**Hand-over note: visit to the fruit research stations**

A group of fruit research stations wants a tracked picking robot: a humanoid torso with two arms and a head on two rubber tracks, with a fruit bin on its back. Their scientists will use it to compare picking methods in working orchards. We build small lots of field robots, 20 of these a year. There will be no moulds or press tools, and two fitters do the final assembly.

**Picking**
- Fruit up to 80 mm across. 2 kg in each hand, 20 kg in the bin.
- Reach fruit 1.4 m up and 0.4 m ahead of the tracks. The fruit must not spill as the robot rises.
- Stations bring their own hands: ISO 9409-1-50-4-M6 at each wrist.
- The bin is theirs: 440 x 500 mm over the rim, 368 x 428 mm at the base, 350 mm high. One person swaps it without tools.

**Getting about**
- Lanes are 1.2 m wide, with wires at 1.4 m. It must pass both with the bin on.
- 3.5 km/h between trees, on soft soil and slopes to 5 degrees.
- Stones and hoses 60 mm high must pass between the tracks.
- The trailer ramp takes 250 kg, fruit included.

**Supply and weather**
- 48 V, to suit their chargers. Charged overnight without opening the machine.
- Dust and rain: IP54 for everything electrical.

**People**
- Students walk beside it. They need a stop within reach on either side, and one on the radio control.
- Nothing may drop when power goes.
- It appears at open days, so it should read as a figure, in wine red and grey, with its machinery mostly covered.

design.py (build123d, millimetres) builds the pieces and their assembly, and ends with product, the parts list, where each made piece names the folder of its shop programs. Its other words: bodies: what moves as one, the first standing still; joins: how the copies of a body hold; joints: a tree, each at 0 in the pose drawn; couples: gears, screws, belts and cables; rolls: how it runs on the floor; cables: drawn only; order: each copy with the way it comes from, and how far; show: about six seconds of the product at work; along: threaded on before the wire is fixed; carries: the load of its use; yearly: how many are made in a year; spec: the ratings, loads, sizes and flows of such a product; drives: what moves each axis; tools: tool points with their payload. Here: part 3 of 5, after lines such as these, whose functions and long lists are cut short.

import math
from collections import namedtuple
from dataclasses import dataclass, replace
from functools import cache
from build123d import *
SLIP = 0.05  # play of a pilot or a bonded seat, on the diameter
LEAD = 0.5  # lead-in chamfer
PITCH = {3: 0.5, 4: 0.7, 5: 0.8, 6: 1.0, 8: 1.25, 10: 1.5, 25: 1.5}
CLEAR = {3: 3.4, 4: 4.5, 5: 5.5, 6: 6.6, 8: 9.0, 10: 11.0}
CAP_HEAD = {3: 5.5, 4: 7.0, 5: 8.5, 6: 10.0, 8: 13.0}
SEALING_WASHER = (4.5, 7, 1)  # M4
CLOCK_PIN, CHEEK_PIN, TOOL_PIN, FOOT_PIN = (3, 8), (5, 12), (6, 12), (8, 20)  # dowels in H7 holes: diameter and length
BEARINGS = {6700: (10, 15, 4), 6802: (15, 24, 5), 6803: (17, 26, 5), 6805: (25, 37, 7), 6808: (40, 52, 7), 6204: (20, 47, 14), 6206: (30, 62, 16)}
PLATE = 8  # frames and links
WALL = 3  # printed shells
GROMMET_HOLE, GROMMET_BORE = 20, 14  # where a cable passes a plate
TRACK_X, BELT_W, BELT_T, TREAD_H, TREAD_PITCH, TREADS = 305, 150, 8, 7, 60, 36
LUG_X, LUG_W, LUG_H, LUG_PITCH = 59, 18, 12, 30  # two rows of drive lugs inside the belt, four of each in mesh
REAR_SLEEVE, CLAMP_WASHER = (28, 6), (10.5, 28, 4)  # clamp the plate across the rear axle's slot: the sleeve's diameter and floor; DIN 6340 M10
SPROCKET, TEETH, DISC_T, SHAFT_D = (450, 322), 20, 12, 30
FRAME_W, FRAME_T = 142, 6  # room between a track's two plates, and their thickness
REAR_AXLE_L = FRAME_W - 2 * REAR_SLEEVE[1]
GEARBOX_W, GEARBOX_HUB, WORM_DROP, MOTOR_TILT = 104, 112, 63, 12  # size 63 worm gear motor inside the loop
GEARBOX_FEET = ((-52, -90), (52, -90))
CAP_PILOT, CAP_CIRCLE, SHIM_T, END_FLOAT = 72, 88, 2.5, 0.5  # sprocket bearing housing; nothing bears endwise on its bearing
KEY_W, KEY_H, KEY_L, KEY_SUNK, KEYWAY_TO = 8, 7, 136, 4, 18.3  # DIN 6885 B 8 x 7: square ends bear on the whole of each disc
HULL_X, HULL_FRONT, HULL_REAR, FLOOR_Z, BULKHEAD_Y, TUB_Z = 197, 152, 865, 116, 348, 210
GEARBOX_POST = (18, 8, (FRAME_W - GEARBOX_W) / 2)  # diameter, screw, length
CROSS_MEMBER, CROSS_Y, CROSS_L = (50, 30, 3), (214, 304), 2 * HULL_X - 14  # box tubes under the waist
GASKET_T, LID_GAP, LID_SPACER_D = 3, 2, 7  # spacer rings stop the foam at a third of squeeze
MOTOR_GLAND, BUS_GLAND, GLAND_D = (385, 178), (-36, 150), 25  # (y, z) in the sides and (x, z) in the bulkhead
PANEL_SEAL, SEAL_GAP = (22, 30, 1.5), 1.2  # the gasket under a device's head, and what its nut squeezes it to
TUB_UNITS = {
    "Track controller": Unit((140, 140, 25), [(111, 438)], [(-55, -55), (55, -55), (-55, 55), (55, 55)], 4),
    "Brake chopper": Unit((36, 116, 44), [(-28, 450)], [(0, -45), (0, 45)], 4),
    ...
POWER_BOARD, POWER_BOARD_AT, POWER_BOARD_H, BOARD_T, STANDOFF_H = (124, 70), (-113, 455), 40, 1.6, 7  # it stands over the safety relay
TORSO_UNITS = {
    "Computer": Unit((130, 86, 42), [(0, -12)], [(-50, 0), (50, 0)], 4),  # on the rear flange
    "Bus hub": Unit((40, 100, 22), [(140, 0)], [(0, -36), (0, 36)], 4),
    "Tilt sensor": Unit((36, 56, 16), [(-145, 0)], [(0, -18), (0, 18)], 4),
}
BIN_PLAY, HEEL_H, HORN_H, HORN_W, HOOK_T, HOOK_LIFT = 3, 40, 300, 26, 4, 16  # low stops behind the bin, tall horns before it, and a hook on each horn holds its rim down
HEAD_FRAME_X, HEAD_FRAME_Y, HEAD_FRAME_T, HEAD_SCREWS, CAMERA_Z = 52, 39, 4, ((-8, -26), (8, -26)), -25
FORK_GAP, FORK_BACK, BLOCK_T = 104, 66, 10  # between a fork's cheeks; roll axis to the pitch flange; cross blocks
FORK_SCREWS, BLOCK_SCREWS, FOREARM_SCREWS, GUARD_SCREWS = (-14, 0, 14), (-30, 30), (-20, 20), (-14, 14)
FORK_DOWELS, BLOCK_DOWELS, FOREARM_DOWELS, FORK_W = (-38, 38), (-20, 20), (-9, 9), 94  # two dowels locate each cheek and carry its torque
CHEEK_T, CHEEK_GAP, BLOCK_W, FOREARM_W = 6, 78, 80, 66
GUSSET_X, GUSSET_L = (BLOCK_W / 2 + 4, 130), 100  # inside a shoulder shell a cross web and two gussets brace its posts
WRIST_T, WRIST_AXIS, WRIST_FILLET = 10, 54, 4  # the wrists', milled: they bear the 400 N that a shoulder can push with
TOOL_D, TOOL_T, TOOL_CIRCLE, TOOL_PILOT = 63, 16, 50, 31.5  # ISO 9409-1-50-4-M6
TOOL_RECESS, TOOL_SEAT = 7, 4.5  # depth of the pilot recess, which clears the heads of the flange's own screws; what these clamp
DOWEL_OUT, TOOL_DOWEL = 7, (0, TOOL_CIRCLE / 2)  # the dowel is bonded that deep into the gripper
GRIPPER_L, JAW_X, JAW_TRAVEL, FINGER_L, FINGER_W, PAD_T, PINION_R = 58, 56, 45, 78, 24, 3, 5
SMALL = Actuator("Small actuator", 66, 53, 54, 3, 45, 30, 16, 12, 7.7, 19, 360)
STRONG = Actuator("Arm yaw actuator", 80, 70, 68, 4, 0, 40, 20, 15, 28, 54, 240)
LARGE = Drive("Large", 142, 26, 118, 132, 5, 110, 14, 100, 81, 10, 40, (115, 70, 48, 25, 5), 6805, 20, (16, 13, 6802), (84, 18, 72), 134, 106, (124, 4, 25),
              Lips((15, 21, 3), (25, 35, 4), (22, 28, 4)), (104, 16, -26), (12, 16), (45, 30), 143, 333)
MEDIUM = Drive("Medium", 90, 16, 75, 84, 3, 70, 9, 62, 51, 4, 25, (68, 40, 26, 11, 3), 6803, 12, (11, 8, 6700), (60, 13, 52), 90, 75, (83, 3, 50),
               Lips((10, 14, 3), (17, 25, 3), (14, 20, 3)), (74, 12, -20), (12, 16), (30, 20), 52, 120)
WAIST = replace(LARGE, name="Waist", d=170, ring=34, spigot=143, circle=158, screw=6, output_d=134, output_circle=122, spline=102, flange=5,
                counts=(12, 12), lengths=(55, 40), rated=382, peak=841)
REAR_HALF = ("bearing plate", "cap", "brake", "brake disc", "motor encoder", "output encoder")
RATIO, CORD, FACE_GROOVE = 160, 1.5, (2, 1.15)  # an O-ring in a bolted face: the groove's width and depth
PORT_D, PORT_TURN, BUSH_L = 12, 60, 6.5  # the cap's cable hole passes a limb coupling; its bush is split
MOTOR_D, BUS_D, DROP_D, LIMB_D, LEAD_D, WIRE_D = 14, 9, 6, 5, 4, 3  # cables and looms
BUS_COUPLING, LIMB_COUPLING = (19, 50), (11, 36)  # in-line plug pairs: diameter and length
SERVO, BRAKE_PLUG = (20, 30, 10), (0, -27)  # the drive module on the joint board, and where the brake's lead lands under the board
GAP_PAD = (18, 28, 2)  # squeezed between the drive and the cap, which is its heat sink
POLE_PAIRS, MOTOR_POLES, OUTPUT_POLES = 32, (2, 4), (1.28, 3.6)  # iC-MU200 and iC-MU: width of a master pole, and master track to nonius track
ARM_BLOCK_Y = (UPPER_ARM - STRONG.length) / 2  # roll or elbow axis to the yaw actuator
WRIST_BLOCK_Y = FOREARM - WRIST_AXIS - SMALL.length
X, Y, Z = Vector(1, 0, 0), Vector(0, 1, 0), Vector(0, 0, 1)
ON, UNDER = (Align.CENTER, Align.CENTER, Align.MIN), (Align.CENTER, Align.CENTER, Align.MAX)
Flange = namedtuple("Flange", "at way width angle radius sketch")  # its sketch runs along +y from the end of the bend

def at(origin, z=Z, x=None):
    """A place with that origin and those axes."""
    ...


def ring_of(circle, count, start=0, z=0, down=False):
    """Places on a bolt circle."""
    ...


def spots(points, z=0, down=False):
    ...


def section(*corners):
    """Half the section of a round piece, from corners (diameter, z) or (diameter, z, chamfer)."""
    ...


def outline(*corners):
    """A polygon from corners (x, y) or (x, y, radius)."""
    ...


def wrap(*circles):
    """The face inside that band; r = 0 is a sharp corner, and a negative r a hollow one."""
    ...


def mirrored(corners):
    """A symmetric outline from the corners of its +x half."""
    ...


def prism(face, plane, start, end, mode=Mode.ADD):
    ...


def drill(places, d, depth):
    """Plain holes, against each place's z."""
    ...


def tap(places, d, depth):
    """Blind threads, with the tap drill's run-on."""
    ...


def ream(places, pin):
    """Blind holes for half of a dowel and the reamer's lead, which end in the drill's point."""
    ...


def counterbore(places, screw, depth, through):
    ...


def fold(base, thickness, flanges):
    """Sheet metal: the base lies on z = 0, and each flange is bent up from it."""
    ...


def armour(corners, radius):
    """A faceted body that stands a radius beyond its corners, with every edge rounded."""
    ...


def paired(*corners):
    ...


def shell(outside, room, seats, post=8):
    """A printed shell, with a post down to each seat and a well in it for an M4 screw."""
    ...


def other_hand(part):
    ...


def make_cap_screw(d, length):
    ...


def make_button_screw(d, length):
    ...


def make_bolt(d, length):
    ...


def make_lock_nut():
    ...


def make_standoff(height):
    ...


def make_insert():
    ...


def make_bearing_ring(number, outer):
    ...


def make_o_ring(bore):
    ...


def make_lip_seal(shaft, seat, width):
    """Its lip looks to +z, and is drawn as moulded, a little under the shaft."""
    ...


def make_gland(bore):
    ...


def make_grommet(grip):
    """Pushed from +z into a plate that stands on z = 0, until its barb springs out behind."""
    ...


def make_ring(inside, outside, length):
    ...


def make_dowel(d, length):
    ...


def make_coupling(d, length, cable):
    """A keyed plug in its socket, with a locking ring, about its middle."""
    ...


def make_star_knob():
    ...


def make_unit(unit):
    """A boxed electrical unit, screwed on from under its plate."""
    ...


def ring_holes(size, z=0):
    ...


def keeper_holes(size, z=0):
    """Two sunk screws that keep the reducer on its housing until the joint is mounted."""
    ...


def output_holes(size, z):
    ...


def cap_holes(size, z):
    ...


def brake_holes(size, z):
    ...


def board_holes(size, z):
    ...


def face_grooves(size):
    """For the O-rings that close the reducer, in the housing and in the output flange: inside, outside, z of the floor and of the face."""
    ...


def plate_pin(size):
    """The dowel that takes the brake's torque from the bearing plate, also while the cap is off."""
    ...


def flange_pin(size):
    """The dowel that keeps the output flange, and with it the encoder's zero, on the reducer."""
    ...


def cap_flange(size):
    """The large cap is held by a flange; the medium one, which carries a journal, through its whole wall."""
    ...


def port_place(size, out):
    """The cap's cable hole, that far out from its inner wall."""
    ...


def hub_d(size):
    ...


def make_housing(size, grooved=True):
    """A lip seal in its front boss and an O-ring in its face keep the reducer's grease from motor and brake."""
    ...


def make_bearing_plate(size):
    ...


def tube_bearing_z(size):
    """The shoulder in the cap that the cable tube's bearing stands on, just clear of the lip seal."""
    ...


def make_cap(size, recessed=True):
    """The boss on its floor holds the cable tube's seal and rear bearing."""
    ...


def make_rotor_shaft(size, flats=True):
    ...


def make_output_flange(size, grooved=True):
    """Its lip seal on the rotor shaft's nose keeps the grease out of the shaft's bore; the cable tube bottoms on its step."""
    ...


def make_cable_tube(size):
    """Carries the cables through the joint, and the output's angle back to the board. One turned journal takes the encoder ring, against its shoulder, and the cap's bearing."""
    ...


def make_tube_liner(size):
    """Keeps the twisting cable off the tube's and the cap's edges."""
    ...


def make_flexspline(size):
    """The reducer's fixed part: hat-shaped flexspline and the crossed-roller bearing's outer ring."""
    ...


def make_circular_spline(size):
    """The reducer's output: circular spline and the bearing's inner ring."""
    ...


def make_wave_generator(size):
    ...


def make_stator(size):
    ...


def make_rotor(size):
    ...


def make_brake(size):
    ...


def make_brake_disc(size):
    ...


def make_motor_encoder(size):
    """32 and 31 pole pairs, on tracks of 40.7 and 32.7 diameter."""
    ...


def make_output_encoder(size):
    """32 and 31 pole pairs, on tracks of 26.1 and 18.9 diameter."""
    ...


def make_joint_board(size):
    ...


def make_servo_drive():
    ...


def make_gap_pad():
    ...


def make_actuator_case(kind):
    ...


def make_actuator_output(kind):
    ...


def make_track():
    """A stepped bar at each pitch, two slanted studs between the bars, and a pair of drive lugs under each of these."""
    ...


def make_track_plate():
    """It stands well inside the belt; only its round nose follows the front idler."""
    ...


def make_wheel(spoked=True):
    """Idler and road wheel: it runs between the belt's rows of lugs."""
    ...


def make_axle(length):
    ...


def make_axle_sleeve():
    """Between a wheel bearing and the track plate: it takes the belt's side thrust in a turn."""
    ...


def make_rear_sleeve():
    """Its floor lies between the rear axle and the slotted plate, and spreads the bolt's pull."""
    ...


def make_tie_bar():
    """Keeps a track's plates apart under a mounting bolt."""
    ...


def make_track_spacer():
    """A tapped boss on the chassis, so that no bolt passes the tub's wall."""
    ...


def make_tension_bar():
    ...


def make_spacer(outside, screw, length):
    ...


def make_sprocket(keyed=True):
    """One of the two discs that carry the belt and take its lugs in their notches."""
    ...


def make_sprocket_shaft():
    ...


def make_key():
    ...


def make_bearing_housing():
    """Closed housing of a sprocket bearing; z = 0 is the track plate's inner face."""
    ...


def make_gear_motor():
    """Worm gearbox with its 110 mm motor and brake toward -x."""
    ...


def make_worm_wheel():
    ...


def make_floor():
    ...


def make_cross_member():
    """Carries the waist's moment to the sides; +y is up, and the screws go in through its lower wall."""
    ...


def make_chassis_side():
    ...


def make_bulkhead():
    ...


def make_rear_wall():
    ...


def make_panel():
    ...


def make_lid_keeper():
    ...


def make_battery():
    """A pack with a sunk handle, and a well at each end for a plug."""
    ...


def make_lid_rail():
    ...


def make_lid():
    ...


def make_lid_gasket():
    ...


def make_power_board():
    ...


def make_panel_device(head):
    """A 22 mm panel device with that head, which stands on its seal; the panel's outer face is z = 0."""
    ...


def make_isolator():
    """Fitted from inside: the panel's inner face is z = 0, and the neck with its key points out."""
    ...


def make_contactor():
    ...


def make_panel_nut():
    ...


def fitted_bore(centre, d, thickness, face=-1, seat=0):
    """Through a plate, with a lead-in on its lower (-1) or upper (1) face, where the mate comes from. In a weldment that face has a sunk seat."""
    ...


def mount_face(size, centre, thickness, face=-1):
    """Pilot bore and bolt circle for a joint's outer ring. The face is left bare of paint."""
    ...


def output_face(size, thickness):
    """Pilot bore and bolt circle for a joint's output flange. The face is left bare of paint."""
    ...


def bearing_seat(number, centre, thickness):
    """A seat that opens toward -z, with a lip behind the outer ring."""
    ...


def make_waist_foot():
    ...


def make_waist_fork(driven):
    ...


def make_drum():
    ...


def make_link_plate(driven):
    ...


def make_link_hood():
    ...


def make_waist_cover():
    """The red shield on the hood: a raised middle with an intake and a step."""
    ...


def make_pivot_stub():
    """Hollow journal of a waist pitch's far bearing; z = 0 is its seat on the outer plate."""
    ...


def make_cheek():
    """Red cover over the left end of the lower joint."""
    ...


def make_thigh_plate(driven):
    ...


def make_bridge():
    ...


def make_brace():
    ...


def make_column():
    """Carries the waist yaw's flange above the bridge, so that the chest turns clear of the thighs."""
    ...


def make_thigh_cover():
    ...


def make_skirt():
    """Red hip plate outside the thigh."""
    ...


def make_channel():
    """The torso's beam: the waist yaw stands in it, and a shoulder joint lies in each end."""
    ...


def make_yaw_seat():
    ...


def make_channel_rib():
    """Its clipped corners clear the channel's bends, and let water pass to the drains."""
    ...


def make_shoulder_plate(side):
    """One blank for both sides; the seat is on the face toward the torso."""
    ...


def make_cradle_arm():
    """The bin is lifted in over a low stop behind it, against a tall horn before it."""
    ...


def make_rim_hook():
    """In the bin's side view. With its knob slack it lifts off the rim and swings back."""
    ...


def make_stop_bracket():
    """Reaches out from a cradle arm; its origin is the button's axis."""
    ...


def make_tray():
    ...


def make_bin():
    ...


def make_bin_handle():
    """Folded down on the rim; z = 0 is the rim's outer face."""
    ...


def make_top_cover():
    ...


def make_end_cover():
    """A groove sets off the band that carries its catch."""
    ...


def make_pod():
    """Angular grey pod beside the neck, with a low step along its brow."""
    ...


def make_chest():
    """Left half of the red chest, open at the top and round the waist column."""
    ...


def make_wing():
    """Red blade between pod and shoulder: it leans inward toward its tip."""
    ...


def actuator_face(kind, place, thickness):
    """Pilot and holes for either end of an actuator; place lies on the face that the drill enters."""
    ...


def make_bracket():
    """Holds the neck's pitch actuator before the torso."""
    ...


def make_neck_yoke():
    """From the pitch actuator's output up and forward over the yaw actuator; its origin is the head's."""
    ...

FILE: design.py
def head_frame_sheet():
    """z runs down into the head, and +y toward the face."""
    x, y = HEAD_FRAME_X - 2 * HEAD_FRAME_T, HEAD_FRAME_Y - 2 * HEAD_FRAME_T
    base = outline(*mirrored([(16, -26, 6), (30, -16, 6), (x, -16), (x, 16), (21, 16, 3), (21, y)]))
    ear, brow = outline(*mirrored([(16, 0), (16, 28, 6)])), outline(*mirrored([(21, 0), (21, 42, 5)]))
    return base, HEAD_FRAME_T, [Flange((side * x, 0), (side, 0), 32, 90, HEAD_FRAME_T, ear) for side in (1, -1)] + [Flange((0, y), (0, 1), 42, 90, HEAD_FRAME_T, brow)]


CAMERA_HOLES = ((-10, 0), (10, 0))


def head_seats():
    return [at((side * HEAD_FRAME_X, *spot), X * side) for side in (1, -1) for spot in HEAD_SCREWS]


def make_head_frame():
    with BuildPart() as frame:
        fold(*head_frame_sheet())
        drill(spots([(0, 0)], HEAD_FRAME_T), SMALL.pilot, HEAD_FRAME_T)
        drill(ring_of(SMALL.output_circle, 4, 45, HEAD_FRAME_T), CLEAR[4], HEAD_FRAME_T)
        drill([Rot(X=180) * seat for seat in head_seats()], 4, HEAD_FRAME_T)
        drill([at((x, HEAD_FRAME_Y, -CAMERA_Z), Y) for x, _ in CAMERA_HOLES], CLEAR[3], HEAD_FRAME_T)
    return frame.part


def make_camera():
    with BuildPart() as camera:
        Box(42, 42, 22, align=ON)
        fillet(camera.edges().filter_by(Axis.Z), 8)
        drill(spots([(-9, 10), (9, 10)], 22), 8, 1.5)
        drill(spots(CAMERA_HOLES, down=True), 3, 7)
    return camera.part


def make_head():
    """Long red mask with a raised brow, a visor slot, chevron vents and four small holes; open behind for the neck."""
    corners = paired((42, -36, 33), (58, -14, 33), (56, 14, 33), (36, -58, -8), (64, -24, -8), (62, 33, -8), (34, -61, -58), (64, -24, -58), (60, 38, -58),
                     (34, -28, -148), (52, -2, -148), (48, 46, -148), (30, 10, -207), (34, 42, -207))
    brow = armour(paired((38, -41, 35), (34, -60, 1), (30, -40, 1)), 6)
    with BuildPart() as head:
        shell(armour(corners, 8) + brow, armour(corners, 8 - WALL), head_seats())
        prism(outline((8, 60), (8, 5, 4), (60, 5), (60, 60)), Plane.YZ, -80, 80, Mode.SUBTRACT)
        prism(outline(*mirrored([(HEAD_FRAME_X + 2, -56, 6), (HEAD_FRAME_X + 2, 10)])), Plane.XZ, -60, -18, Mode.SUBTRACT)
        prism(wrap((0, 0, SMALL.d / 2 + 3), (SMALL.d / 2 + 3, 30, 0), (-SMALL.d / 2 - 3, 30, 0)), Plane.XY, 10, 60, Mode.SUBTRACT)
        slots = [outline(*mirrored([(32, -27, 1), (32, -12, 2), (12, -7, 6)])[:-1], (-32, -27, 1), (-12, -23), (12, -23))]
        slots += [outline(*mirrored([(0, z), (w, z - 10), (w, z - 5), (0, z + 5)])) for z, w in ((-35, 28), (-52, 25))]
        for slot in slots:
            prism(slot, Plane.XZ, 55, 80, Mode.SUBTRACT)
        drill([at((x, -80, -76), -Y) for x in (-10, 10)] + [at((x, -20, -182), -Y) for x in (-24, 24)], 5, 30)
    return head.part


# ================================================================ arms
def block_edges(along, gap):
    """Places on the two edges of a block that its cheeks lie on."""
    return [at((x, side * gap / 2, BLOCK_T / 2), Y * side) for x in along for side in (1, -1)]


def fork_holes(z):
    """Twelve of the output's sixteen: the other four lie under the edges that the cheeks are screwed to."""
    return [hole for hole in output_holes(LARGE, z) if abs(hole.position.Y) < FORK_GAP / 2 - CAP_HEAD[LARGE.screw]]


def make_fork_base():
    """On the shoulder pitch's flange; x along the arm, y along the roll axis."""
    with BuildPart() as base:
        extrude(outline(*mirrored([(FORK_W / 2, -FORK_GAP / 2), (57, -22), (57, 22), (FORK_W / 2, FORK_GAP / 2)])), BLOCK_T)
        drill(spots([(0, 0)], BLOCK_T), LARGE.pilot, BLOCK_T)
        counterbore(fork_holes(BLOCK_T), 5, 5.5, BLOCK_T)
        tap(block_edges(FORK_SCREWS, FORK_GAP), 5, 10)
        ream(block_edges(FORK_DOWELS, FORK_GAP), CHEEK_PIN)
    return base.part


def make_fork_cheek(shape, screws, dowels, driven):
    """z = 0 is its inner face, and its tail points to -x."""
    with BuildPart() as cheek:
        extrude(shape, PLATE)
        if driven:
            output_face(MEDIUM, PLATE)
        else:
            bearing_seat(6803, (0, 0), PLATE)
        drill(spots(screws, PLATE), CLEAR[5], PLATE)
        drill(spots(dowels, PLATE), CHEEK_PIN[0], PLATE)
    return cheek.part


SHOULDER_CHEEK_SCREWS, SHOULDER_CHEEK_DOWELS = ([(BLOCK_T / 2 - FORK_BACK, y) for y in row] for row in (FORK_SCREWS, FORK_DOWELS))
FOREARM_CHEEK_SCREWS, FOREARM_CHEEK_DOWELS = ([(BLOCK_T / 2 - WRIST_BLOCK_Y, y) for y in row] for row in (FOREARM_SCREWS, FOREARM_DOWELS))
ARM_CHEEK_SCREWS, ARM_CHEEK_DOWELS = ([(ARM_BLOCK_Y - BLOCK_T / 2, y) for y in row] for row in (BLOCK_SCREWS, BLOCK_DOWELS))


def make_shoulder_cheek(driven):
    tail, toe = BLOCK_T - FORK_BACK, FORK_W / 2
    shape = wrap((-FORK_BACK, toe - 4, 0), (-FORK_BACK, 4 - toe, 0), (tail, -toe, 0), (0, 0, 40), (tail, toe, 0))
    return make_fork_cheek(shape, SHOULDER_CHEEK_SCREWS, SHOULDER_CHEEK_DOWELS, driven)


def make_forearm_cheek(driven):
    with BuildPart() as cheek:
        add(make_fork_cheek(wrap((-WRIST_BLOCK_Y, FOREARM_W / 2, 0), (-WRIST_BLOCK_Y, -FOREARM_W / 2, 0), (0, 0, 38)), FOREARM_CHEEK_SCREWS, FOREARM_CHEEK_DOWELS, driven))
        prism(wrap((-150, 0, 19), (-70, 0, 22)), Plane.XY, 0, PLATE, Mode.SUBTRACT)
    return cheek.part


def make_arm_cheek(driven):
    """Holds a medium joint by its ring, or as a collar by its cap; its tail points to +x."""
    with BuildPart() as cheek:
        with BuildSketch():
            add(wrap((0, 0, 50), (ARM_BLOCK_Y, -BLOCK_W / 2, 0), (ARM_BLOCK_Y, BLOCK_W / 2, 0)))
            add(outline((62, -26, 8), (94, -24, 8), (94, 24, 8), (62, 26, 8)), mode=Mode.SUBTRACT)
        extrude(amount=CHEEK_T)
        if driven:
            mount_face(MEDIUM, (0, 0), CHEEK_T)
        else:
            fitted_bore((0, 0), MEDIUM.body + 0.1, CHEEK_T)
        drill(spots(ARM_CHEEK_SCREWS, CHEEK_T), CLEAR[5], CHEEK_T)
        drill(spots(ARM_CHEEK_DOWELS, CHEEK_T), CHEEK_PIN[0], CHEEK_T)
    return cheek.part


def make_block(kind, width, gap, screws, dowels):
    """Cross block between two cheeks, with an actuator on its face z = 0."""
    with BuildPart() as block:
        Box(width, gap, BLOCK_T, align=ON)
        actuator_face(kind, at((0, 0, BLOCK_T)), BLOCK_T)
        tap(block_edges(screws, gap), 5, 11 if kind is STRONG else 10)
        ream(block_edges(dowels, gap), CHEEK_PIN)
        tap([at((side * width / 2, y, BLOCK_T / 2), X * side) for y in GUARD_SCREWS for side in (1, -1)], 4, 8)
    return block.part


def pauldron_seats():
    return [at((BLOCK_W / 2, ARM_BLOCK_Y - BLOCK_T / 2, z), X) for z in GUARD_SCREWS]


def make_pauldron():
    """Left shoulder shell: a faceted cap with a ridge down its front and a pointed fin below, open toward the torso and along the arm."""
    corners = ((38, -89, 40), (44, -89, -54), (-10, -89, 40), (-10, -89, -54), (110, 15, 60), (117, 15, 10), (80, -20, -52), (-16, -42, 107), (-50, -44, 90),
               (66, 15, 92), (-44, -42, -138), (-24, -42, -138), (24, -28, -96), (-36, 85, 98), (55, 135, 72), (98, 135, 40), (100, 135, -10), (58, 135, -62), (-20, 50, -116))
    ridge = armour(((-27, -51, 102), (-21, -49, 105), (26, -95, 42), (33, -95, 42), (33, -95, -47), (39, -95, -47), (20, -40, 20)), 5)
    (foot, wall), y = GUSSET_X, ARM_BLOCK_Y - BLOCK_T / 2
    web = Solid.make_box(wall - foot, WALL, 200, Plane((foot, y - WALL / 2, -100)))
    gussets = [Solid.extrude(Pos(Z=z - WALL / 2) * outline((foot, y), (wall, y - GUSSET_L), (wall, y)), Z * WALL) for z in GUARD_SCREWS]
    with BuildPart() as pauldron:
        shell(armour(corners, 8) + ridge, armour(corners, 8 - WALL).cut(web, *gussets), pauldron_seats(), post=10)
        prism(outline((-90, 130), (-50, 97), (13, 44, 10), (23, -60, 10), (-11, -91, 6), (-10, -111, 10), (-48, -140), (-90, -140)), Plane.XZ, -200, 200, Mode.SUBTRACT)
        split(bisect_by=Plane.XZ.offset(-ARM_BLOCK_Y - 6))
        prism(outline((-60, -50), (BLOCK_W / 2, -50, 4), (BLOCK_W / 2, 50, 4), (-60, 50)), Plane.XZ, -200, -60, Mode.SUBTRACT)
        prism(outline((-48, -6, 2), (-8, 14, 3), (-8, 28, 3), (-48, 2, 2)), Plane.YZ, 70, 140, Mode.SUBTRACT)  # vent in the outer face
    return pauldron.part


def sleeve(levels, seats):
    """An eight-sided guard along z, through levels (z, half width, half height)."""
    def rings(sunk):
        shapes = [(z, x - sunk, y - sunk, 15 - 0.6 * sunk) for z, x, y in levels]
        return [Pos(Z=z) * outline(*mirrored([(x - c, -y, 8), (x, c - y, 8), (x, y - c, 8), (x - c, y, 8)])).outer_wire() for z, x, y, c in shapes]

    shell(Solid.make_loft(rings(0), ruled=True), Solid.make_loft(rings(WALL), ruled=True), seats)


def sleeve_seats(width):
    return [at((side * width / 2, y, BLOCK_T / 2), X * side) for side, y in zip((1, -1), GUARD_SCREWS)]


def make_arm_sleeve():
    """Over the yaw actuator and the block below it, whose origin it shares."""
    with BuildPart() as guard:
        sleeve([(-58, 52, 52), (-15, 53, 58), (25, 54, 59), (52, 53, 56)], sleeve_seats(BLOCK_W))
    return guard.part


def make_forearm_sleeve():
    with BuildPart() as guard:
        sleeve([(-46, 39, 46), (-6, 46, 71), (64, 51, 72), (126, 48, 70)], sleeve_seats(FOREARM_W))
    return guard.part


WRIST_LEG = at((-SMALL.length / 2, 0, WRIST_AXIS), X, Z)  # the leg's inner face


def wrist_base():
    heel, half = -SMALL.length / 2 - WRIST_T, SMALL.d / 2
    return wrap((heel, half, 0), (heel, -half, 0), (0, 0, half))


def wrist_leg():
    half = SMALL.d / 2
    return wrap((-half, 0, 0), (half, 0, 0), (0, WRIST_AXIS, half))


def make_wrist_bracket():
    """Sets two small actuators square to each other."""
    inner, half = -SMALL.length / 2, SMALL.d / 2
    outer, top = inner - WRIST_T, WRIST_AXIS + half
    with BuildPart() as bracket:
        prism(outline((outer, 0), (half, 0), (half, WRIST_T), (inner, WRIST_T, WRIST_FILLET), (inner, top), (outer, top)), Plane.XZ, -half, half)
        prism(wrist_base(), Plane.XY, 0, top, Mode.INTERSECT)
        prism(wrist_leg(), Plane.YZ, outer, half, Mode.INTERSECT)
        actuator_face(SMALL, at((0, 0, WRIST_T)), WRIST_T)
        actuator_face(SMALL, WRIST_LEG, WRIST_T)
    return bracket.part


def make_tool_flange():
    with BuildPart() as flange:
        revolve(section((SMALL.pilot, 0, LEAD), (TOOL_D, 0, LEAD), (TOOL_D, TOOL_T, LEAD), (TOOL_PILOT, TOOL_T, LEAD), (TOOL_PILOT, TOOL_T - TOOL_RECESS), (SMALL.pilot, TOOL_T - TOOL_RECESS)), Axis.Z)
        counterbore(ring_of(SMALL.output_circle, 4, 0, TOOL_T), 4, TOOL_T - TOOL_SEAT, TOOL_T)
        drill(ring_of(TOOL_CIRCLE, 4, 45, TOOL_T), 6, TOOL_T)
        drill(spots([TOOL_DOWEL], TOOL_T), TOOL_PIN[0], TOOL_T)
    return flange.part

def make_gripper():
    with BuildPart() as body:
        revolve(section((0, -2.5), (TOOL_PILOT - SLIP, -2.5, LEAD), (TOOL_PILOT - SLIP, 0), (TOOL_D, 0), (TOOL_D, 6, 1), (0, 6)), Axis.Z)
        prism(outline(*mirrored([(30, -12, 3), (30, 12, 3)])), Plane.XY, 6, 30)
        prism(outline(*mirrored([(JAW_X + 14, -17, 5), (JAW_X + 14, 17, 5)])), Plane.XY, 30, GRIPPER_L)
        prism(outline(*mirrored([(JAW_X + 10.2, -10.2), (JAW_X + 10.2, 10.2)])), Plane.XY, GRIPPER_L - 12.2, GRIPPER_L - 3.8, Mode.SUBTRACT)
        prism(outline(*mirrored([(JAW_X + 10.2, -6.2), (JAW_X + 10.2, 6.2)])), Plane.XY, GRIPPER_L - 4, GRIPPER_L, Mode.SUBTRACT)
        revolve(section((0, 8), (18.4, 8), (18.4, 32), (6.4, 32), (6.4, GRIPPER_L - 12), (0, GRIPPER_L - 12)), Axis.Z, mode=Mode.SUBTRACT)
        drill(ring_of(TOOL_CIRCLE, 4, 45, 6), CLEAR[6], 6)
        drill(spots([(TOOL_CIRCLE / 2, 0)], down=True), TOOL_PIN[0] + SLIP, DOWEL_OUT + 1)
        drill(ring_of(TOOL_CIRCLE, 4, 45, GRIPPER_L), 11, GRIPPER_L - 6)
    return body.part


def make_gripper_pinion():
    """On the gripper's motor, between the two racks."""
    pitch = 2 * PINION_R - 0.4
    with BuildPart() as pinion:
        revolve(section((0, 8.2), (18, 8.2), (18, 31.8), (6, 31.8), (6, GRIPPER_L - 12), (pitch, GRIPPER_L - 12), (pitch, GRIPPER_L - 4), (0, GRIPPER_L - 4)), Axis.Z)
    return pinion.part


FINGER_SCREWS = (GRIPPER_L + 7, GRIPPER_L + 16)


def make_jaw():
    """A jaw with its rack, as it stands open."""
    with BuildPart() as jaw:
        prism(outline((JAW_X, -6), (JAW_X + 10, -6), (JAW_X + 10, 6), (JAW_X, 6)), Plane.XY, GRIPPER_L - 4, GRIPPER_L + 21)
        prism(outline((-8, PINION_R), (JAW_X, PINION_R), (JAW_X, -4), (JAW_X + 10, -4), (JAW_X + 10, 10), (-8, 10)), Plane.XY, GRIPPER_L - 12, GRIPPER_L - 4)
        drill([at((JAW_X, 0, z), -X) for z in FINGER_SCREWS], CLEAR[3], 10)
    return jaw.part


FINGER_T = JAW_X - JAW_TRAVEL - PAD_T
FINGER = at((JAW_X, 0, GRIPPER_L + 2), -X, Z)  # on the jaw's inner face; x runs to the tip


def make_finger():
    with BuildPart() as finger:
        extrude(outline((0, -8, 2), (20, -8, 10), (34, -FINGER_W / 2, 10), (FINGER_L, -FINGER_W / 2, 8), (FINGER_L, FINGER_W / 2, 8), (34, FINGER_W / 2, 10), (20, 8, 10), (0, 8, 2)), FINGER_T)
        drill(spots([(z - GRIPPER_L - 2, 0) for z in FINGER_SCREWS], FINGER_T), 3, FINGER_T)
    return finger.part


def make_finger_pad():
    with BuildPart() as pad:
        extrude(outline((36, 1 - FINGER_W / 2, 3), (FINGER_L - 1, 1 - FINGER_W / 2, 7), (FINGER_L - 1, FINGER_W / 2 - 1, 7), (36, FINGER_W / 2 - 1, 3)), PAD_T)
    return pad.part


# ================================================================ the list of pieces
RED, GREY, DARK = "#84142e paint", "#777b84 paint", "#2b2d31 paint"
ALUMINIUM, SHEET, STEEL = "aluminium 6061-T6", "aluminium 5052-H32", "steel C45"
PIECES, MAKERS = {}, {}


def made(name, material, finish, maker, *sizes):
    PIECES[name] = {"folder": name.lower().replace(" ", "_"), "material": material, "finish": finish}
    MAKERS[name] = lambda: maker(*sizes)


def handed(name, finish, maker):
    """A left shell and its mirror image."""
    made(f"Left {name}", "PA12", finish, maker)
    made(f"Right {name}", "PA12", finish, lambda: other_hand(maker()))


def bought(name, article, maker, *sizes, **more):
    PIECES[name] = {"bought": article, **more}
    MAKERS[name] = lambda: maker(*sizes)
    return name


def threads(places, d, depth, male=False, pitch=None):
    return [{"male": male, "d": d, "pitch": pitch or PITCH[d], "from": tuple(p.position), "to": tuple((p * Pos(Z=-depth)).position)} for p in places]


@cache
def shape(name):
    return MAKERS[name]()


made("Track plate", ALUMINIUM, "#6d7076 paint", make_track_plate)
made("Wheel", ALUMINIUM, "aluminium", make_wheel)
made("Axle", STEEL, "zinc steel", make_axle, FRAME_W)
made("Rear axle", STEEL, "zinc steel", make_axle, REAR_AXLE_L)
made("Rear sleeve", ALUMINIUM, "aluminium", make_rear_sleeve)
made("Axle sleeve", ALUMINIUM, "aluminium", make_axle_sleeve)
made("Tie bar", ALUMINIUM, "aluminium", make_tie_bar)
made("Tension bar", ALUMINIUM, "aluminium", make_tension_bar)
made("Track spacer", ALUMINIUM, "aluminium", make_track_spacer)
made("Gearbox post", ALUMINIUM, "aluminium", make_spacer, *GEARBOX_POST)
made("Sprocket", STEEL, "zinc steel", make_sprocket)
made("Sprocket shaft", STEEL, "blackened steel", make_sprocket_shaft)
made("Bearing housing", ALUMINIUM, "aluminium", make_bearing_housing)
made("Floor", ALUMINIUM, "aluminium", make_floor)
made("Chassis side", ALUMINIUM, "aluminium", make_chassis_side)
made("Bulkhead", ALUMINIUM, "aluminium", make_bulkhead)
made("Rear wall", ALUMINIUM, "aluminium", make_rear_wall)
made("Cross member", ALUMINIUM, "aluminium", make_cross_member)
made("Panel", ALUMINIUM, "aluminium", make_panel)
made("Lid keeper", ALUMINIUM, "aluminium", make_lid_keeper)
made("Lid rail", ALUMINIUM, "aluminium", make_lid_rail)
made("Waist foot", ALUMINIUM, "aluminium", make_waist_foot)
made("Drive fork", ALUMINIUM, "aluminium", make_waist_fork, True)
made("Bearing fork", ALUMINIUM, "aluminium", make_waist_fork, False)
made("Lid", SHEET, GREY, make_lid)
made("Lid gasket", "foam", "black foam", make_lid_gasket)
made("Drum", SHEET, "#8d9099 paint", make_drum)
made("Link drive plate", ALUMINIUM, GREY, make_link_plate, True)
made("Link bearing plate", ALUMINIUM, GREY, make_link_plate, False)
made("Link hood", SHEET, GREY, make_link_hood)
made("Pivot stub", STEEL, "zinc steel", make_pivot_stub)
made("Thigh drive plate", ALUMINIUM, RED, make_thigh_plate, True)
made("Thigh stub plate", ALUMINIUM, RED, make_thigh_plate, False)
made("Bridge", ALUMINIUM, RED, make_bridge)
made("Brace", ALUMINIUM, RED, make_brace)
made("Column", ALUMINIUM, "aluminium", make_column)
made("Channel", SHEET, DARK, make_channel)
made("Yaw seat", ALUMINIUM, DARK, make_yaw_seat)
made("Channel rib", ALUMINIUM, DARK, make_channel_rib)
made("Left shoulder plate", ALUMINIUM, DARK, make_shoulder_plate, 1)
made("Right shoulder plate", ALUMINIUM, DARK, make_shoulder_plate, -1)
made("Cradle arm", ALUMINIUM, DARK, make_cradle_arm)
made("Tray", SHEET, DARK, make_tray)
made("Rim hook", SHEET, "aluminium", make_rim_hook)
made("Stop bracket", ALUMINIUM, DARK, make_stop_bracket)
made("Fork base", ALUMINIUM, "aluminium", make_fork_base)
made("Shoulder drive cheek", ALUMINIUM, "aluminium", make_shoulder_cheek, True)
made("Shoulder bearing cheek", ALUMINIUM, "aluminium", make_shoulder_cheek, False)
made("Forearm drive cheek", ALUMINIUM, "aluminium", make_forearm_cheek, True)
made("Forearm bearing cheek", ALUMINIUM, "aluminium", make_forearm_cheek, False)
made("Ring cheek", ALUMINIUM, DARK, make_arm_cheek, True)
made("Collar cheek", ALUMINIUM, DARK, make_arm_cheek, False)
made("Arm block", ALUMINIUM, "aluminium", make_block, STRONG, BLOCK_W, CHEEK_GAP, BLOCK_SCREWS, BLOCK_DOWELS)
made("Wrist block", ALUMINIUM, "aluminium", make_block, SMALL, FOREARM_W, FORK_GAP, FOREARM_SCREWS, FOREARM_DOWELS)
made("Bracket", SHEET, "aluminium", make_bracket)
made("Wrist bracket", ALUMINIUM, "aluminium", make_wrist_bracket)
made("Tool flange", ALUMINIUM, "aluminium", make_tool_flange)
made("Finger", ALUMINIUM, "aluminium", make_finger)
made("Finger pad", "silicone", "black rubber", make_finger_pad)
made("Head frame", SHEET, "aluminium", make_head_frame)
made("Power board", "FR4", "green plastic", make_power_board)
made("Neck yoke", "PA12", "#9a9ea6 paint", make_neck_yoke)
made("Head", "PA12", RED, make_head)
made("Top cover", "PA12", GREY, make_top_cover)
made("Waist cover", "PA12", RED, make_waist_cover)
made("Arm sleeve", "PA12", RED, make_arm_sleeve)
made("Forearm sleeve", "PA12", RED, make_forearm_sleeve)
handed("cheek", RED, make_cheek)
handed("thigh cover", GREY, make_thigh_cover)
handed("skirt", RED, make_skirt)
handed("chest", RED, make_chest)
handed("end cover", GREY, make_end_cover)
handed("pod", GREY, make_pod)
handed("wing", RED, make_wing)
handed("pauldron", RED, make_pauldron)

STEEL_PART, RUBBER_PART = {"finish": "blackened steel", "material": "steel"}, {"finish": "black rubber", "material": "rubber"}
for size, model, winding, grams in (
    (WAIST, 40, "3.4 N m, 0.28 N m/A", (1600, 1050, 440, 820, 210)),
    (LARGE, 32, "3.4 N m, 0.14 N m/A", (1000, 700, 270, 820, 210)),
    (MEDIUM, 20, "0.6 N m, 0.10 N m/A", (250, 190, 60, 190, 50)),
):
    named = f"{size.name} {{}}".format
    reducer = f"strain wave reducer size {model}, {RATIO}:1, sealed, with crossed roller output bearing"
    motor = f"frameless brushless motor {size.stator[0]} x {size.stator[3]}, 48 V, {winding}"
    made(named("housing"), ALUMINIUM, "aluminium", make_housing, size)
    made(named("output flange"), ALUMINIUM, "aluminium", make_output_flange, size)
    made(named("rotor shaft"), STEEL, "blackened steel", make_rotor_shaft, size)
    made(named("cable tube"), "stainless steel 304", "stainless steel", make_cable_tube, size)
    bought(named("tube liner"), f"nylon sleeving for a {size.tube[1]} bore, wall 0.5", make_tube_liner, size, finish="white plastic", material="PA6", grams=3)
    bought(named("flexspline"), reducer, make_flexspline, size, grams=grams[0], **STEEL_PART)
    bought(named("circular spline"), reducer, make_circular_spline, size, grams=grams[1], **STEEL_PART,
           threads=threads(output_holes(size, size.output), size.screw, size.output + 1))
    bought(named("wave generator"), reducer, make_wave_generator, size, grams=grams[2], **STEEL_PART)
    bought(named("stator"), motor, make_stator, size, grams=grams[3], finish="copper", material="steel")
    bought(named("rotor"), motor, make_rotor, size, grams=grams[4], **STEEL_PART)
for size, holding, grams in ((LARGE, 5, (480, 70)), (MEDIUM, 1, (170, 25))):
    named = f"{size.name} {{}}".format
    brake = f"spring-applied brake {size.brake[0]} x {size.brake[1]}, {holding} N m, 48 V 10 W"
    made(named("bearing plate"), ALUMINIUM, "aluminium", make_bearing_plate, size)
    made(named("cap"), ALUMINIUM, "aluminium", make_cap, size)
    bought(named("brake"), brake, make_brake, size, grams=grams[0], threads=threads(board_holes(size, size.levels.back), 3, 6.5), **STEEL_PART)
    bought(named("brake disc"), brake, make_brake_disc, size, grams=grams[1], **STEEL_PART)
    made(named("joint board"), "FR4", "green plastic", make_joint_board, size)
    ring = f"nonius encoder ring, {POLE_PAIRS} pairs of {{}} mm poles, bore {{}}".format
    bought(named("motor encoder"), ring(MOTOR_POLES[0], hub_d(size) - 1), make_motor_encoder, size, grams=16, **STEEL_PART)
    bought(named("output encoder"), ring(OUTPUT_POLES[0], size.lips.tube[0]), make_output_encoder, size, grams=6, **STEEL_PART)
for number, (bore, outside, width) in BEARINGS.items():
    listed = number in (6802, 6803, 6805)
    for ring in ("inner", "outer"):
        bought(f"Bearing {number} {ring} ring", f"BEARING {number}" if listed else f"sealed ball bearing {number}-2RS, {bore} x {outside} x {width}",
               make_bearing_ring, number, ring == "outer", **({} if listed else {"finish": "steel", "material": "steel"}))
for kind, grams in ((SMALL, 480), (STRONG, 950)):
    article = f"hollow-shaft servo actuator {kind.d} x {kind.length}, bore {kind.bore}, 48 V, {kind.rated} N m, with gearing, brake, encoder and a driver with stop and torque-off inputs"
    bought(f"{kind.name} case", article, make_actuator_case, kind, finish="#55585f paint", material="aluminium", grams=grams * 3 // 4,
           threads=threads(ring_of(kind.case_circle, 4, kind.case_turn, down=True), kind.case_screw, 9))
    bought(f"{kind.name} output", article, make_actuator_output, kind, finish="aluminium", material="aluminium", grams=grams // 4,
           threads=threads(ring_of(kind.output_circle, 4, 45, kind.length), 4, 9))
for name, article, finish, grams in (
    ("Track controller", "two-channel brushless controller 48 V 2 x 80 A with stop and torque-off inputs, brake and contactor outputs", "aluminium", 650),
    ("Brake chopper", "brake chopper 56 V with 2200 uF, a 200 W resistor on its base plate and keyed 45 A sockets", "aluminium", 280),
    ("Pack combiner", "dual ideal diode module 80 V, 2 x 100 A, cooled by its base plate", "aluminium", 220),
    ("Precharge resistor", "aluminium-housed resistor 4.7 ohm 25 W", "aluminium", 20),
    ("Main fuse", "MIDI fuse holder with 100 A 58 V fuse", "black plastic", 70),
    ("Bus fuse", "MIDI fuse holder with 40 A 58 V fuse", "black plastic", 70),
    ("Logic fuse", "blade fuse holder with 7.5 A 58 V fuse", "black plastic", 20),
    ("Safety relay", "two-channel safety relay 12 V with instant and 0.5 s delayed outputs, 22.5 x 99 x 114, lying on its rail bracket", "#e0b400 plastic", 260),
    ("Radio receiver", "radio receiver 12 V with stop channel and a hold-to-run contact 48 V 6 A", "black plastic", 45),
    ("Computer", "fanless computer 12 V 25 W with two CAN ports, IP65", "aluminium", 650),
    ("Bus hub", "junction box 48 V 40 A with fused ways (2 x 20 A, 2 x 15 A, 5 A), 12 V, CAN and Ethernet, IP67", "black plastic", 140),
    ("Tilt sensor", "tilt sensor 12 V, CAN, IP67", "black plastic", 60),
):
    unit = (TUB_UNITS | TORSO_UNITS)[name]
    bought(name, article, make_unit, unit, finish=finish, material="PA6" if "plastic" in finish else "aluminium", grams=grams,
           threads=threads(spots(unit.holes, down=True), unit.thread, 11))
for name, article, finish, head in (
    ("Stop button", "22 mm emergency stop button, two sealed break contacts, IP67", "#d01818 plastic", ((30, 0), (30, 8), (24, 10), (24, 16), (40, 18), (40, 26), (30, 31))),
    ("Antenna", "2.4 GHz puck antenna with a 22 mm stud and a coaxial lead", "black plastic", ((44, 0), (44, 10), (36, 16))),
    ("Brake release", "22 mm key switch, two positions, 48 V 6 A", "black plastic", ((30, 0), (30, 6), (20, 8), (18, 16))),
    ("Charge socket", "22 mm charge socket 60 V 15 A with cap", "black plastic", ((32, 0), (32, 4), (27, 5), (27, 16))),
):
    bought(name, article, make_panel_device, head, finish=finish, material="PA6", grams=70, threads=threads([Pos()], 22, 40, True, 1))
bought("Isolator", "key battery isolator 60 V 150 A with a 22 mm neck and two M8 studs", make_isolator, finish="black plastic", material="PA6", grams=260,
       threads=threads([Pos()], 22, 14, True, 1))
bought("Contactor", "sealed single-pole DC contactor 200 A with M8 studs, economised 32 to 95 V coil, mirror and auxiliary contacts 30 V 2 A", make_contactor,
       finish="black plastic", material="PA6", grams=430)
GEAR_MOTOR = "worm gear motor size 63, 25:1, brushless 48 V 1.5 kW, with encoder, brake and release lever"
GRIPPER = f"parallel gripper with 48 V servo motor, brake, rack and pinion, {2 * JAW_TRAVEL} mm stroke, 50 N, body {GRIPPER_L} mm long"
BIN_ARTICLE = "polypropylene storage bin 440 x 500 x 350 with two handles"
bought("Track", f"corded rubber track belt {BELT_W} x {TREAD_PITCH} x {TREADS}, drive lugs at {LUG_PITCH}", make_track, finish="#38393b rubber", material="rubber", grams=4900)
bought("Gear motor", GEAR_MOTOR, make_gear_motor, finish="#3b3f46 paint", material="aluminium", grams=10500,
       threads=threads(spots(GEARBOX_FEET, GEARBOX_W / 2) + spots(GEARBOX_FEET, -GEARBOX_W / 2, down=True), 8, 16))
bought("Worm wheel", GEAR_MOTOR, make_worm_wheel, finish="bronze", material="steel", grams=1500)
bought("Key", f"parallel key DIN 6885 B {KEY_W} x {KEY_H} x {KEY_L}", make_key, finish="steel", material="steel")
bought("Shim", f"support washer DIN 988 S 30 x 42 x {SHIM_T}", make_ring, SHAFT_D + 0.2, 42, SHIM_T, finish="steel", material="steel")
bought("Clamp washer", "hardened washer DIN 6340, {} x {} x {}".format(*CLAMP_WASHER), make_ring, *CLAMP_WASHER, finish="zinc steel", material="steel")
bought("Lid spacer", f"spacer ring 4.3 x {LID_SPACER_D} x {LID_GAP}", make_ring, 4.3, LID_SPACER_D, LID_GAP, finish="brass", material="brass")
for name, pin in (("Dowel", TOOL_PIN), ("Clocking pin", CLOCK_PIN), ("Cheek dowel", CHEEK_PIN), ("Foot dowel", FOOT_PIN)):
    bought(name, "ISO2338 {}x{}".format(*pin), make_dowel, *pin)
bought("Battery", "lithium battery pack 48 V 20 Ah in an aluminium case with handle, plugs, fuse, protection board and thermistor", make_battery,
       finish="#27408b paint", material="aluminium", grams=6750)
bought("Gap pad", "silicone thermal gap pad 3 W/mK, {} x {} x {}".format(*GAP_PAD), make_gap_pad, finish="#7f9fc4 rubber", material="silicone")
bought("Bus coupling", "keyed in-line plug and socket, 2 x 45 A and 12 x 5 A, IP67", make_coupling, *BUS_COUPLING, BUS_D, finish="black plastic", material="PA6", grams=35)
bought("Limb coupling", "keyed in-line plug and socket, 2 x 15 A and 6 x 3 A, IP67", make_coupling, *LIMB_COUPLING, LIMB_D, finish="black plastic", material="PA6", grams=10)
bought("Star knob", f"star knob 32 with an M6 x {HOOK_T + PLATE} stud", make_star_knob, finish="black plastic", material="PA6", grams=18, threads=threads([Pos()], 6, HOOK_T + PLATE, True))
bought("Gripper", GRIPPER, make_gripper, finish="#2b2d31 paint", material="aluminium", grams=500)
bought("Gripper pinion", GRIPPER, make_gripper_pinion, finish="steel", material="steel", grams=60)
bought("Jaw", GRIPPER, make_jaw, finish="steel", material="steel", grams=60)
bought("Camera", "depth camera 42 x 42 x 22, 12 V, Ethernet", make_camera, finish="black paint", material="aluminium", grams=60, threads=threads(spots(CAMERA_HOLES, down=True), 3, 7))
bought("Servo drive", "solder-in servo drive module 48 V, 15 A, 30 A peak, CAN, with stop and torque-off inputs", make_servo_drive, finish="aluminium", material="aluminium", grams=18)
bought("Bin", BIN_ARTICLE, make_bin, finish="#d9e1ee plastic", material="PP", grams=1400)
bought("Bin handle", BIN_ARTICLE, make_bin_handle, finish="black plastic", material="PP", grams=40)
for name, height in (("Standoff", STANDOFF_H), ("Long standoff", POWER_BOARD_H)):
    bought(name, f"brass standoff M3 x {height}, male and female", make_standoff, height, finish="brass", material="brass",
           threads=threads([Pos()], 3, 5, True) + threads([Pos(Z=height)], 3, 5.5))
bought("Panel nut", "panel nut M22 x 1", make_panel_nut, finish="black plastic", material="PA6", threads=threads([Pos(Z=6)], 22, 6, pitch=1))
bought("Panel seal", "NBR flat gasket {} x {} x {}".format(*PANEL_SEAL), make_ring, *PANEL_SEAL, **RUBBER_PART)
bought("Lock nut", "ISO4032 M8", make_lock_nut)
bought("Insert", "INSERT M4x6", make_insert)
for name, bore in (("Gland", MOTOR_D), ("Bus gland", BUS_D)):
    bought(name, f"cable gland M{GLAND_D} x 1.5 with a split insert for a {bore} cable, IP68", make_gland, bore, finish="black plastic", material="PA6", threads=threads([Pos()], GLAND_D, 8, True))

# ================================================================ the copies: where each stands, what it moves with, and how it goes in
PLACES, BODIES = {}, {"chassis": []}
JOINS, JOINTS, COUPLES, DRIVES, TOOLS, MODULES = [], [], [], [], [], {}
SCREW_KINDS = {"Screw": ("ISO4762", make_cap_screw), "Button screw": ("ISO7380", make_button_screw), "Bolt": ("ISO4017", make_bolt)}
SIDES = (("left", 1), ("right", -1))


def put(piece, body, place):
    PLACES.setdefault(piece, []).append(place)
    copy = f"{piece}-{len(PLACES[piece])}"
    BODIES.setdefault(body, []).append(copy)
    return copy


def way(place, direction=Z):
    return ((place * Pos(direction)).position - place.position).normalized()


def across(side, place):
    """A place on the left, or its mirror image on the right, for a piece that is symmetric about its own XZ plane."""
    origin, z, x = (Vector(side * v.X, v.Y, v.Z) for v in (place.position, way(place), way(place, X)))
    return at(origin, z, x)


def fit(copies, direction=None, travel=40):
    """A step of the order; without a direction, the first of its group."""
    copies = [copies] if isinstance(copies, str) else list(copies)
    return {"put": copies} if direction is None else {"put": copies, "from": tuple(direction), "travel": travel}


def slide_in(copies, *moves):
    return {**fit(copies), "path": [tuple(move) for move in moves]}


def group(name, steps):
    return {"group": name, "steps": steps}


def fasten(kind, d, length, body, places, travel=0):
    """Screws at places that all face one way, as a step. Each gets thread locker, which also seals it; cap screws are of class 12.9."""
    standard, maker = SCREW_KINDS[kind]
    piece = bought(f"{kind} M{d}x{length}", f"{standard} M{d}x{length}", maker, d, length)
    return fit([put(piece, body, place) for place in places], way(places[0]), travel or length + 2)


def sealed(places):
    """Screws through the tub's floor, each on a sealing washer, as two steps."""
    washer = bought("Sealing washer M4", "bonded sealing washer M4, steel with an NBR lip", make_ring, *SEALING_WASHER, finish="zinc steel", material="steel")
    return [fit([put(washer, "chassis", place) for place in places], way(places[0]), 10),
            fasten("Button screw", 4, 16, "chassis", [place * Pos(Z=SEALING_WASHER[2]) for place in places])]


def dowels(piece, body, places, sunk, host):
    """Dowels pressed that deep into the host, at places on its face, as a step."""
    pins = [put(piece, body, place * Pos(Z=-sunk)) for place in places]
    join("press", *((pin, host) for pin in pins))  # m6 in H7
    return fit(pins, way(places[0]), sunk + 2)


def grommet(body, place, grip):
    piece = bought(f"Grommet {grip}", f"split EPDM grommet for a {GROMMET_HOLE} hole in {grip} plate, bore {GROMMET_BORE}", make_grommet, grip, **RUBBER_PART)
    return fit(put(piece, body, place), way(place), grip + 4)


def join(how, *pairs):
    JOINS.extend([*pair, how] for pair in pairs)


def bearing(number, place, inner_body, outer_body):
    return put(f"Bearing {number} inner ring", inner_body, place), put(f"Bearing {number} outer ring", outer_body, place)


def hinge(name, on, moves, origin, axis, span=None):
    JOINTS.append({"name": name, "type": "hinge", "on": on, "moves": moves, "at": tuple(origin), "axis": tuple(axis), **({"range": span} if span else {})})


def driven(name, by, rated, peak, speed):
    DRIVES.append({"joint": name, "by": by, "rated": rated, "peak": peak, "speed": speed, "brake": True})


def drop_d(size):
    return LIMB_D if size is MEDIUM else DROP_D


def o_ring(bore, body, place):
    return put(bought(f"O-ring {bore}", f"ORING {bore}x{CORD}", make_o_ring, bore), body, place)


def lip_seal(sizes, body, place):
    return put(bought(f"Lip seal {sizes[0]}", "NBR lip seal G {} x {} x {}".format(*sizes), make_lip_seal, *sizes, **RUBBER_PART), body, place)


def build_joint(size, name, place, turned, case, output, on, axis, span, speed):
    """A joint from its parts, as a group. Its two ends stand at place and turned, on the bodies case and output; on is the one nearer the ground."""
    z, rotor, front, rear = size.levels, f"{name} rotor", way(place), -way(place)

    def part(piece, body):
        owner = size.rear if piece in REAR_HALF else size
        return put(f"{owner.name} {piece}", body, (turned if body == output else place) * Pos(Z=owner.ring - size.ring))

    housing, stator, plate, brake, flexspline, cap = (part(piece, case) for piece in ("housing", "stator", "bearing plate", "brake", "flexspline", "cap"))
    shaft, magnets, disc, generator, motor_ring = (part(piece, rotor) for piece in ("rotor shaft", "rotor", "brake disc", "wave generator", "motor encoder"))
    spline, flange, tube, liner, output_ring = (part(piece, output) for piece in ("circular spline", "output flange", "cable tube", "tube liner", "output encoder"))
    cap_seal = o_ring(size.seal, case, place * Pos(Z=z.brake - 3))
    housing_seal, flange_seal = (o_ring(bore, body, place * Pos(Z=(floor + face) / 2)) for (bore, _, floor, face), body in zip(face_grooves(size), (case, output)))
    tube_lip, shaft_lip = lip_seal(size.lips.tube, case, place * Pos(Z=z.end + 1)), lip_seal(size.lips.shaft, case, place * Pos(Z=1 - size.ring))
    nose_lip = lip_seal(size.lips.nose, output, place * at((0, 0, size.output - 1.5 + size.lips.nose[2]), -Z))
    near, far = (bearing(size.bearing, place * Pos(Z=level), rotor, case) for level in (z.wall, z.plate - BEARINGS[size.bearing][2]))
    steady = bearing(size.tube[2], place * Pos(Z=tube_bearing_z(size)), output, case)  # the tube slides in it as the cap goes on
    board_place = place * at((0, 0, z.board), -Z)
    board, drive = put(f"{size.rear.name} joint board", case, board_place), put("Servo drive", case, board_place * Pos(size.board[2], 0, BOARD_T))
    placed = lambda holes: [place * hole for hole in holes]
    pad = put("Gap pad", case, board_place * Pos(size.board[2], 0, BOARD_T + SERVO[2]))
    lead, port = drop_d(size), place * port_place(size, -0.5)
    bush = put(bought(f"Cable bush {PORT_D}x{lead}", f"split EPDM cable bush for a {PORT_D} hole and a {lead} cable", make_ring, lead, PORT_D + 0.4, BUSH_L, **RUBBER_PART), case, port)
    join("glue", (stator, housing), (near[1], housing), (far[1], plate), (steady[1], cap), (tube, flange), (liner, tube), (output_ring, tube),
         *((hub, shaft) for hub in (magnets, generator, disc, motor_ring)))  # retaining compound
    join("press", (near[0], shaft), (far[0], shaft), (tube_lip, cap), (shaft_lip, housing), (nose_lip, flange), (bush, cap))
    join("solder", (drive, board))
    join("glue", (pad, drive))  # by its own tacky face
    hinge(name, on, output if on == case else case, place.position, axis, span)
    hinge(rotor, case, rotor, place.position, axis)
    COUPLES.append({"follows": rotor, "drive": name, "ratio": (RATIO + 1) * (1 if on == case else -1), "between": [generator, spline], "unit": True})
    driven(name, [stator, magnets], size.rated, size.peak, speed)
    MODULES[name] = (size, place, case, output)
    return cap, group(name, [
        group(f"{name} cap", [fit(cap), fit(tube_lip, front, 50), fit(steady, front, 50)]),
        group(f"{name} output", [fit(flange), fit(nose_lip, rear, 10), fit(flange_seal, rear, 10), fit(tube, rear, 20)]),
        fit(housing), dowels("Clocking pin", case, placed(spots([plate_pin(size)], z.plate, down=True)), CLOCK_PIN[1] / 2, housing),
        fit(near, rear, 60), fit(shaft, rear, 110), fit([stator, magnets], rear, 70), fit(far, rear, 40), fit(plate, rear, 45),
        {"put": [cap_seal], "in_place": "opened"},  # stretched over its spigot into the groove
        fit([brake, disc], rear, 30), fasten("Screw", 3, size.brake[1] + 7, case, placed(brake_holes(size, z.back))),
        fit([put("Standoff", case, hole) for hole in placed(board_holes(size, z.back))], rear, 10),
        fit(shaft_lip, front, 55), fit(housing_seal, front, 55), fit([flexspline, spline, generator], front, 55),
        fasten("Screw", size.screw, size.lengths[1], case, placed(keeper_holes(size, -size.screw - 0.5))),
        dowels("Clocking pin", output, [turned * Pos(*flange_pin(size), size.output)], CLOCK_PIN[1] / 2, spline),
        fit(f"@{name} output", front, 165), fit(motor_ring, rear, 30), fit(output_ring, rear, 30), fit(board, rear, 25), fit(drive, rear, 20),
        fasten("Screw", 3, 6, case, placed(board_holes(size, z.board - BOARD_T))), fit(pad, rear, 10),
        fit(f"@{name} cap", rear, 50), fasten("Screw", *size.cap[1:], case, placed(cap_holes(size, z.brake - cap_flange(size)))),
        fit(bush, way(port), 8), fit(liner, front, 170)])


def ring_screws(size, place, body, thickness, length=0):
    return fasten("Screw", size.screw, length or size.lengths[0], body, [place * hole for hole in ring_holes(size, thickness)])


def output_screws(size, place, body, thickness, length):
    return fasten("Screw", size.screw, length, body, [place * hole for hole in output_holes(size, size.face + thickness)])


def actuator(kind, name, place, on, moves, axis, span, speed=None):
    """A bought actuator, its case on one body and its output on the next."""
    pair = [put(f"{kind.name} case", on, place), put(f"{kind.name} output", moves, place)]
    hinge(name, on, moves, place.position, axis, span)
    driven(name, pair, kind.rated, kind.peak, speed or kind.speed)
    return pair


def case_screws(kind, place, body, thickness, length):
    return fasten("Screw", kind.case_screw, length, body, [place * hole for hole in ring_of(kind.case_circle, 4, kind.case_turn, -thickness, down=True)])


def flange_screws(kind, place, body, thickness, length):
    return fasten("Screw", 4, length, body, [place * hole for hole in ring_of(kind.output_circle, 4, 45, kind.length + thickness)])


def shell_screws(body, seats, travel=100, length=10):
    return fasten("Button screw", 4, length, body, [seat * Pos(Z=WALL) for seat in seats], travel)

def fit_shell(name, side, body, place, seats, direction, travel, length=10):
    """A handed shell and its screws; place and seats are the left one's."""
    own = Pos(side * place.position.X, *tuple(place.position)[1:]) * Rot(*place.orientation)
    copy = put(f"{'Left' if side > 0 else 'Right'} {name}", body, own)
    return [fit(copy, Vector(side * direction.X, direction.Y, direction.Z), travel), shell_screws(body, [across(side, place * seat) for seat in seats], length=length)]


def upright(x, spot=(0, 0)):
    """The place of a plate that is drawn in (y, z) and grows toward +x."""
    return at((x, *spot), X, Y)


def belly_screws(points):
    """From inside a cross member up through the floor."""
    return fasten("Screw", 8, 25, "chassis", spots(points, FLOOR_Z - PLATE - CROSS_MEMBER[2], down=True), 55)
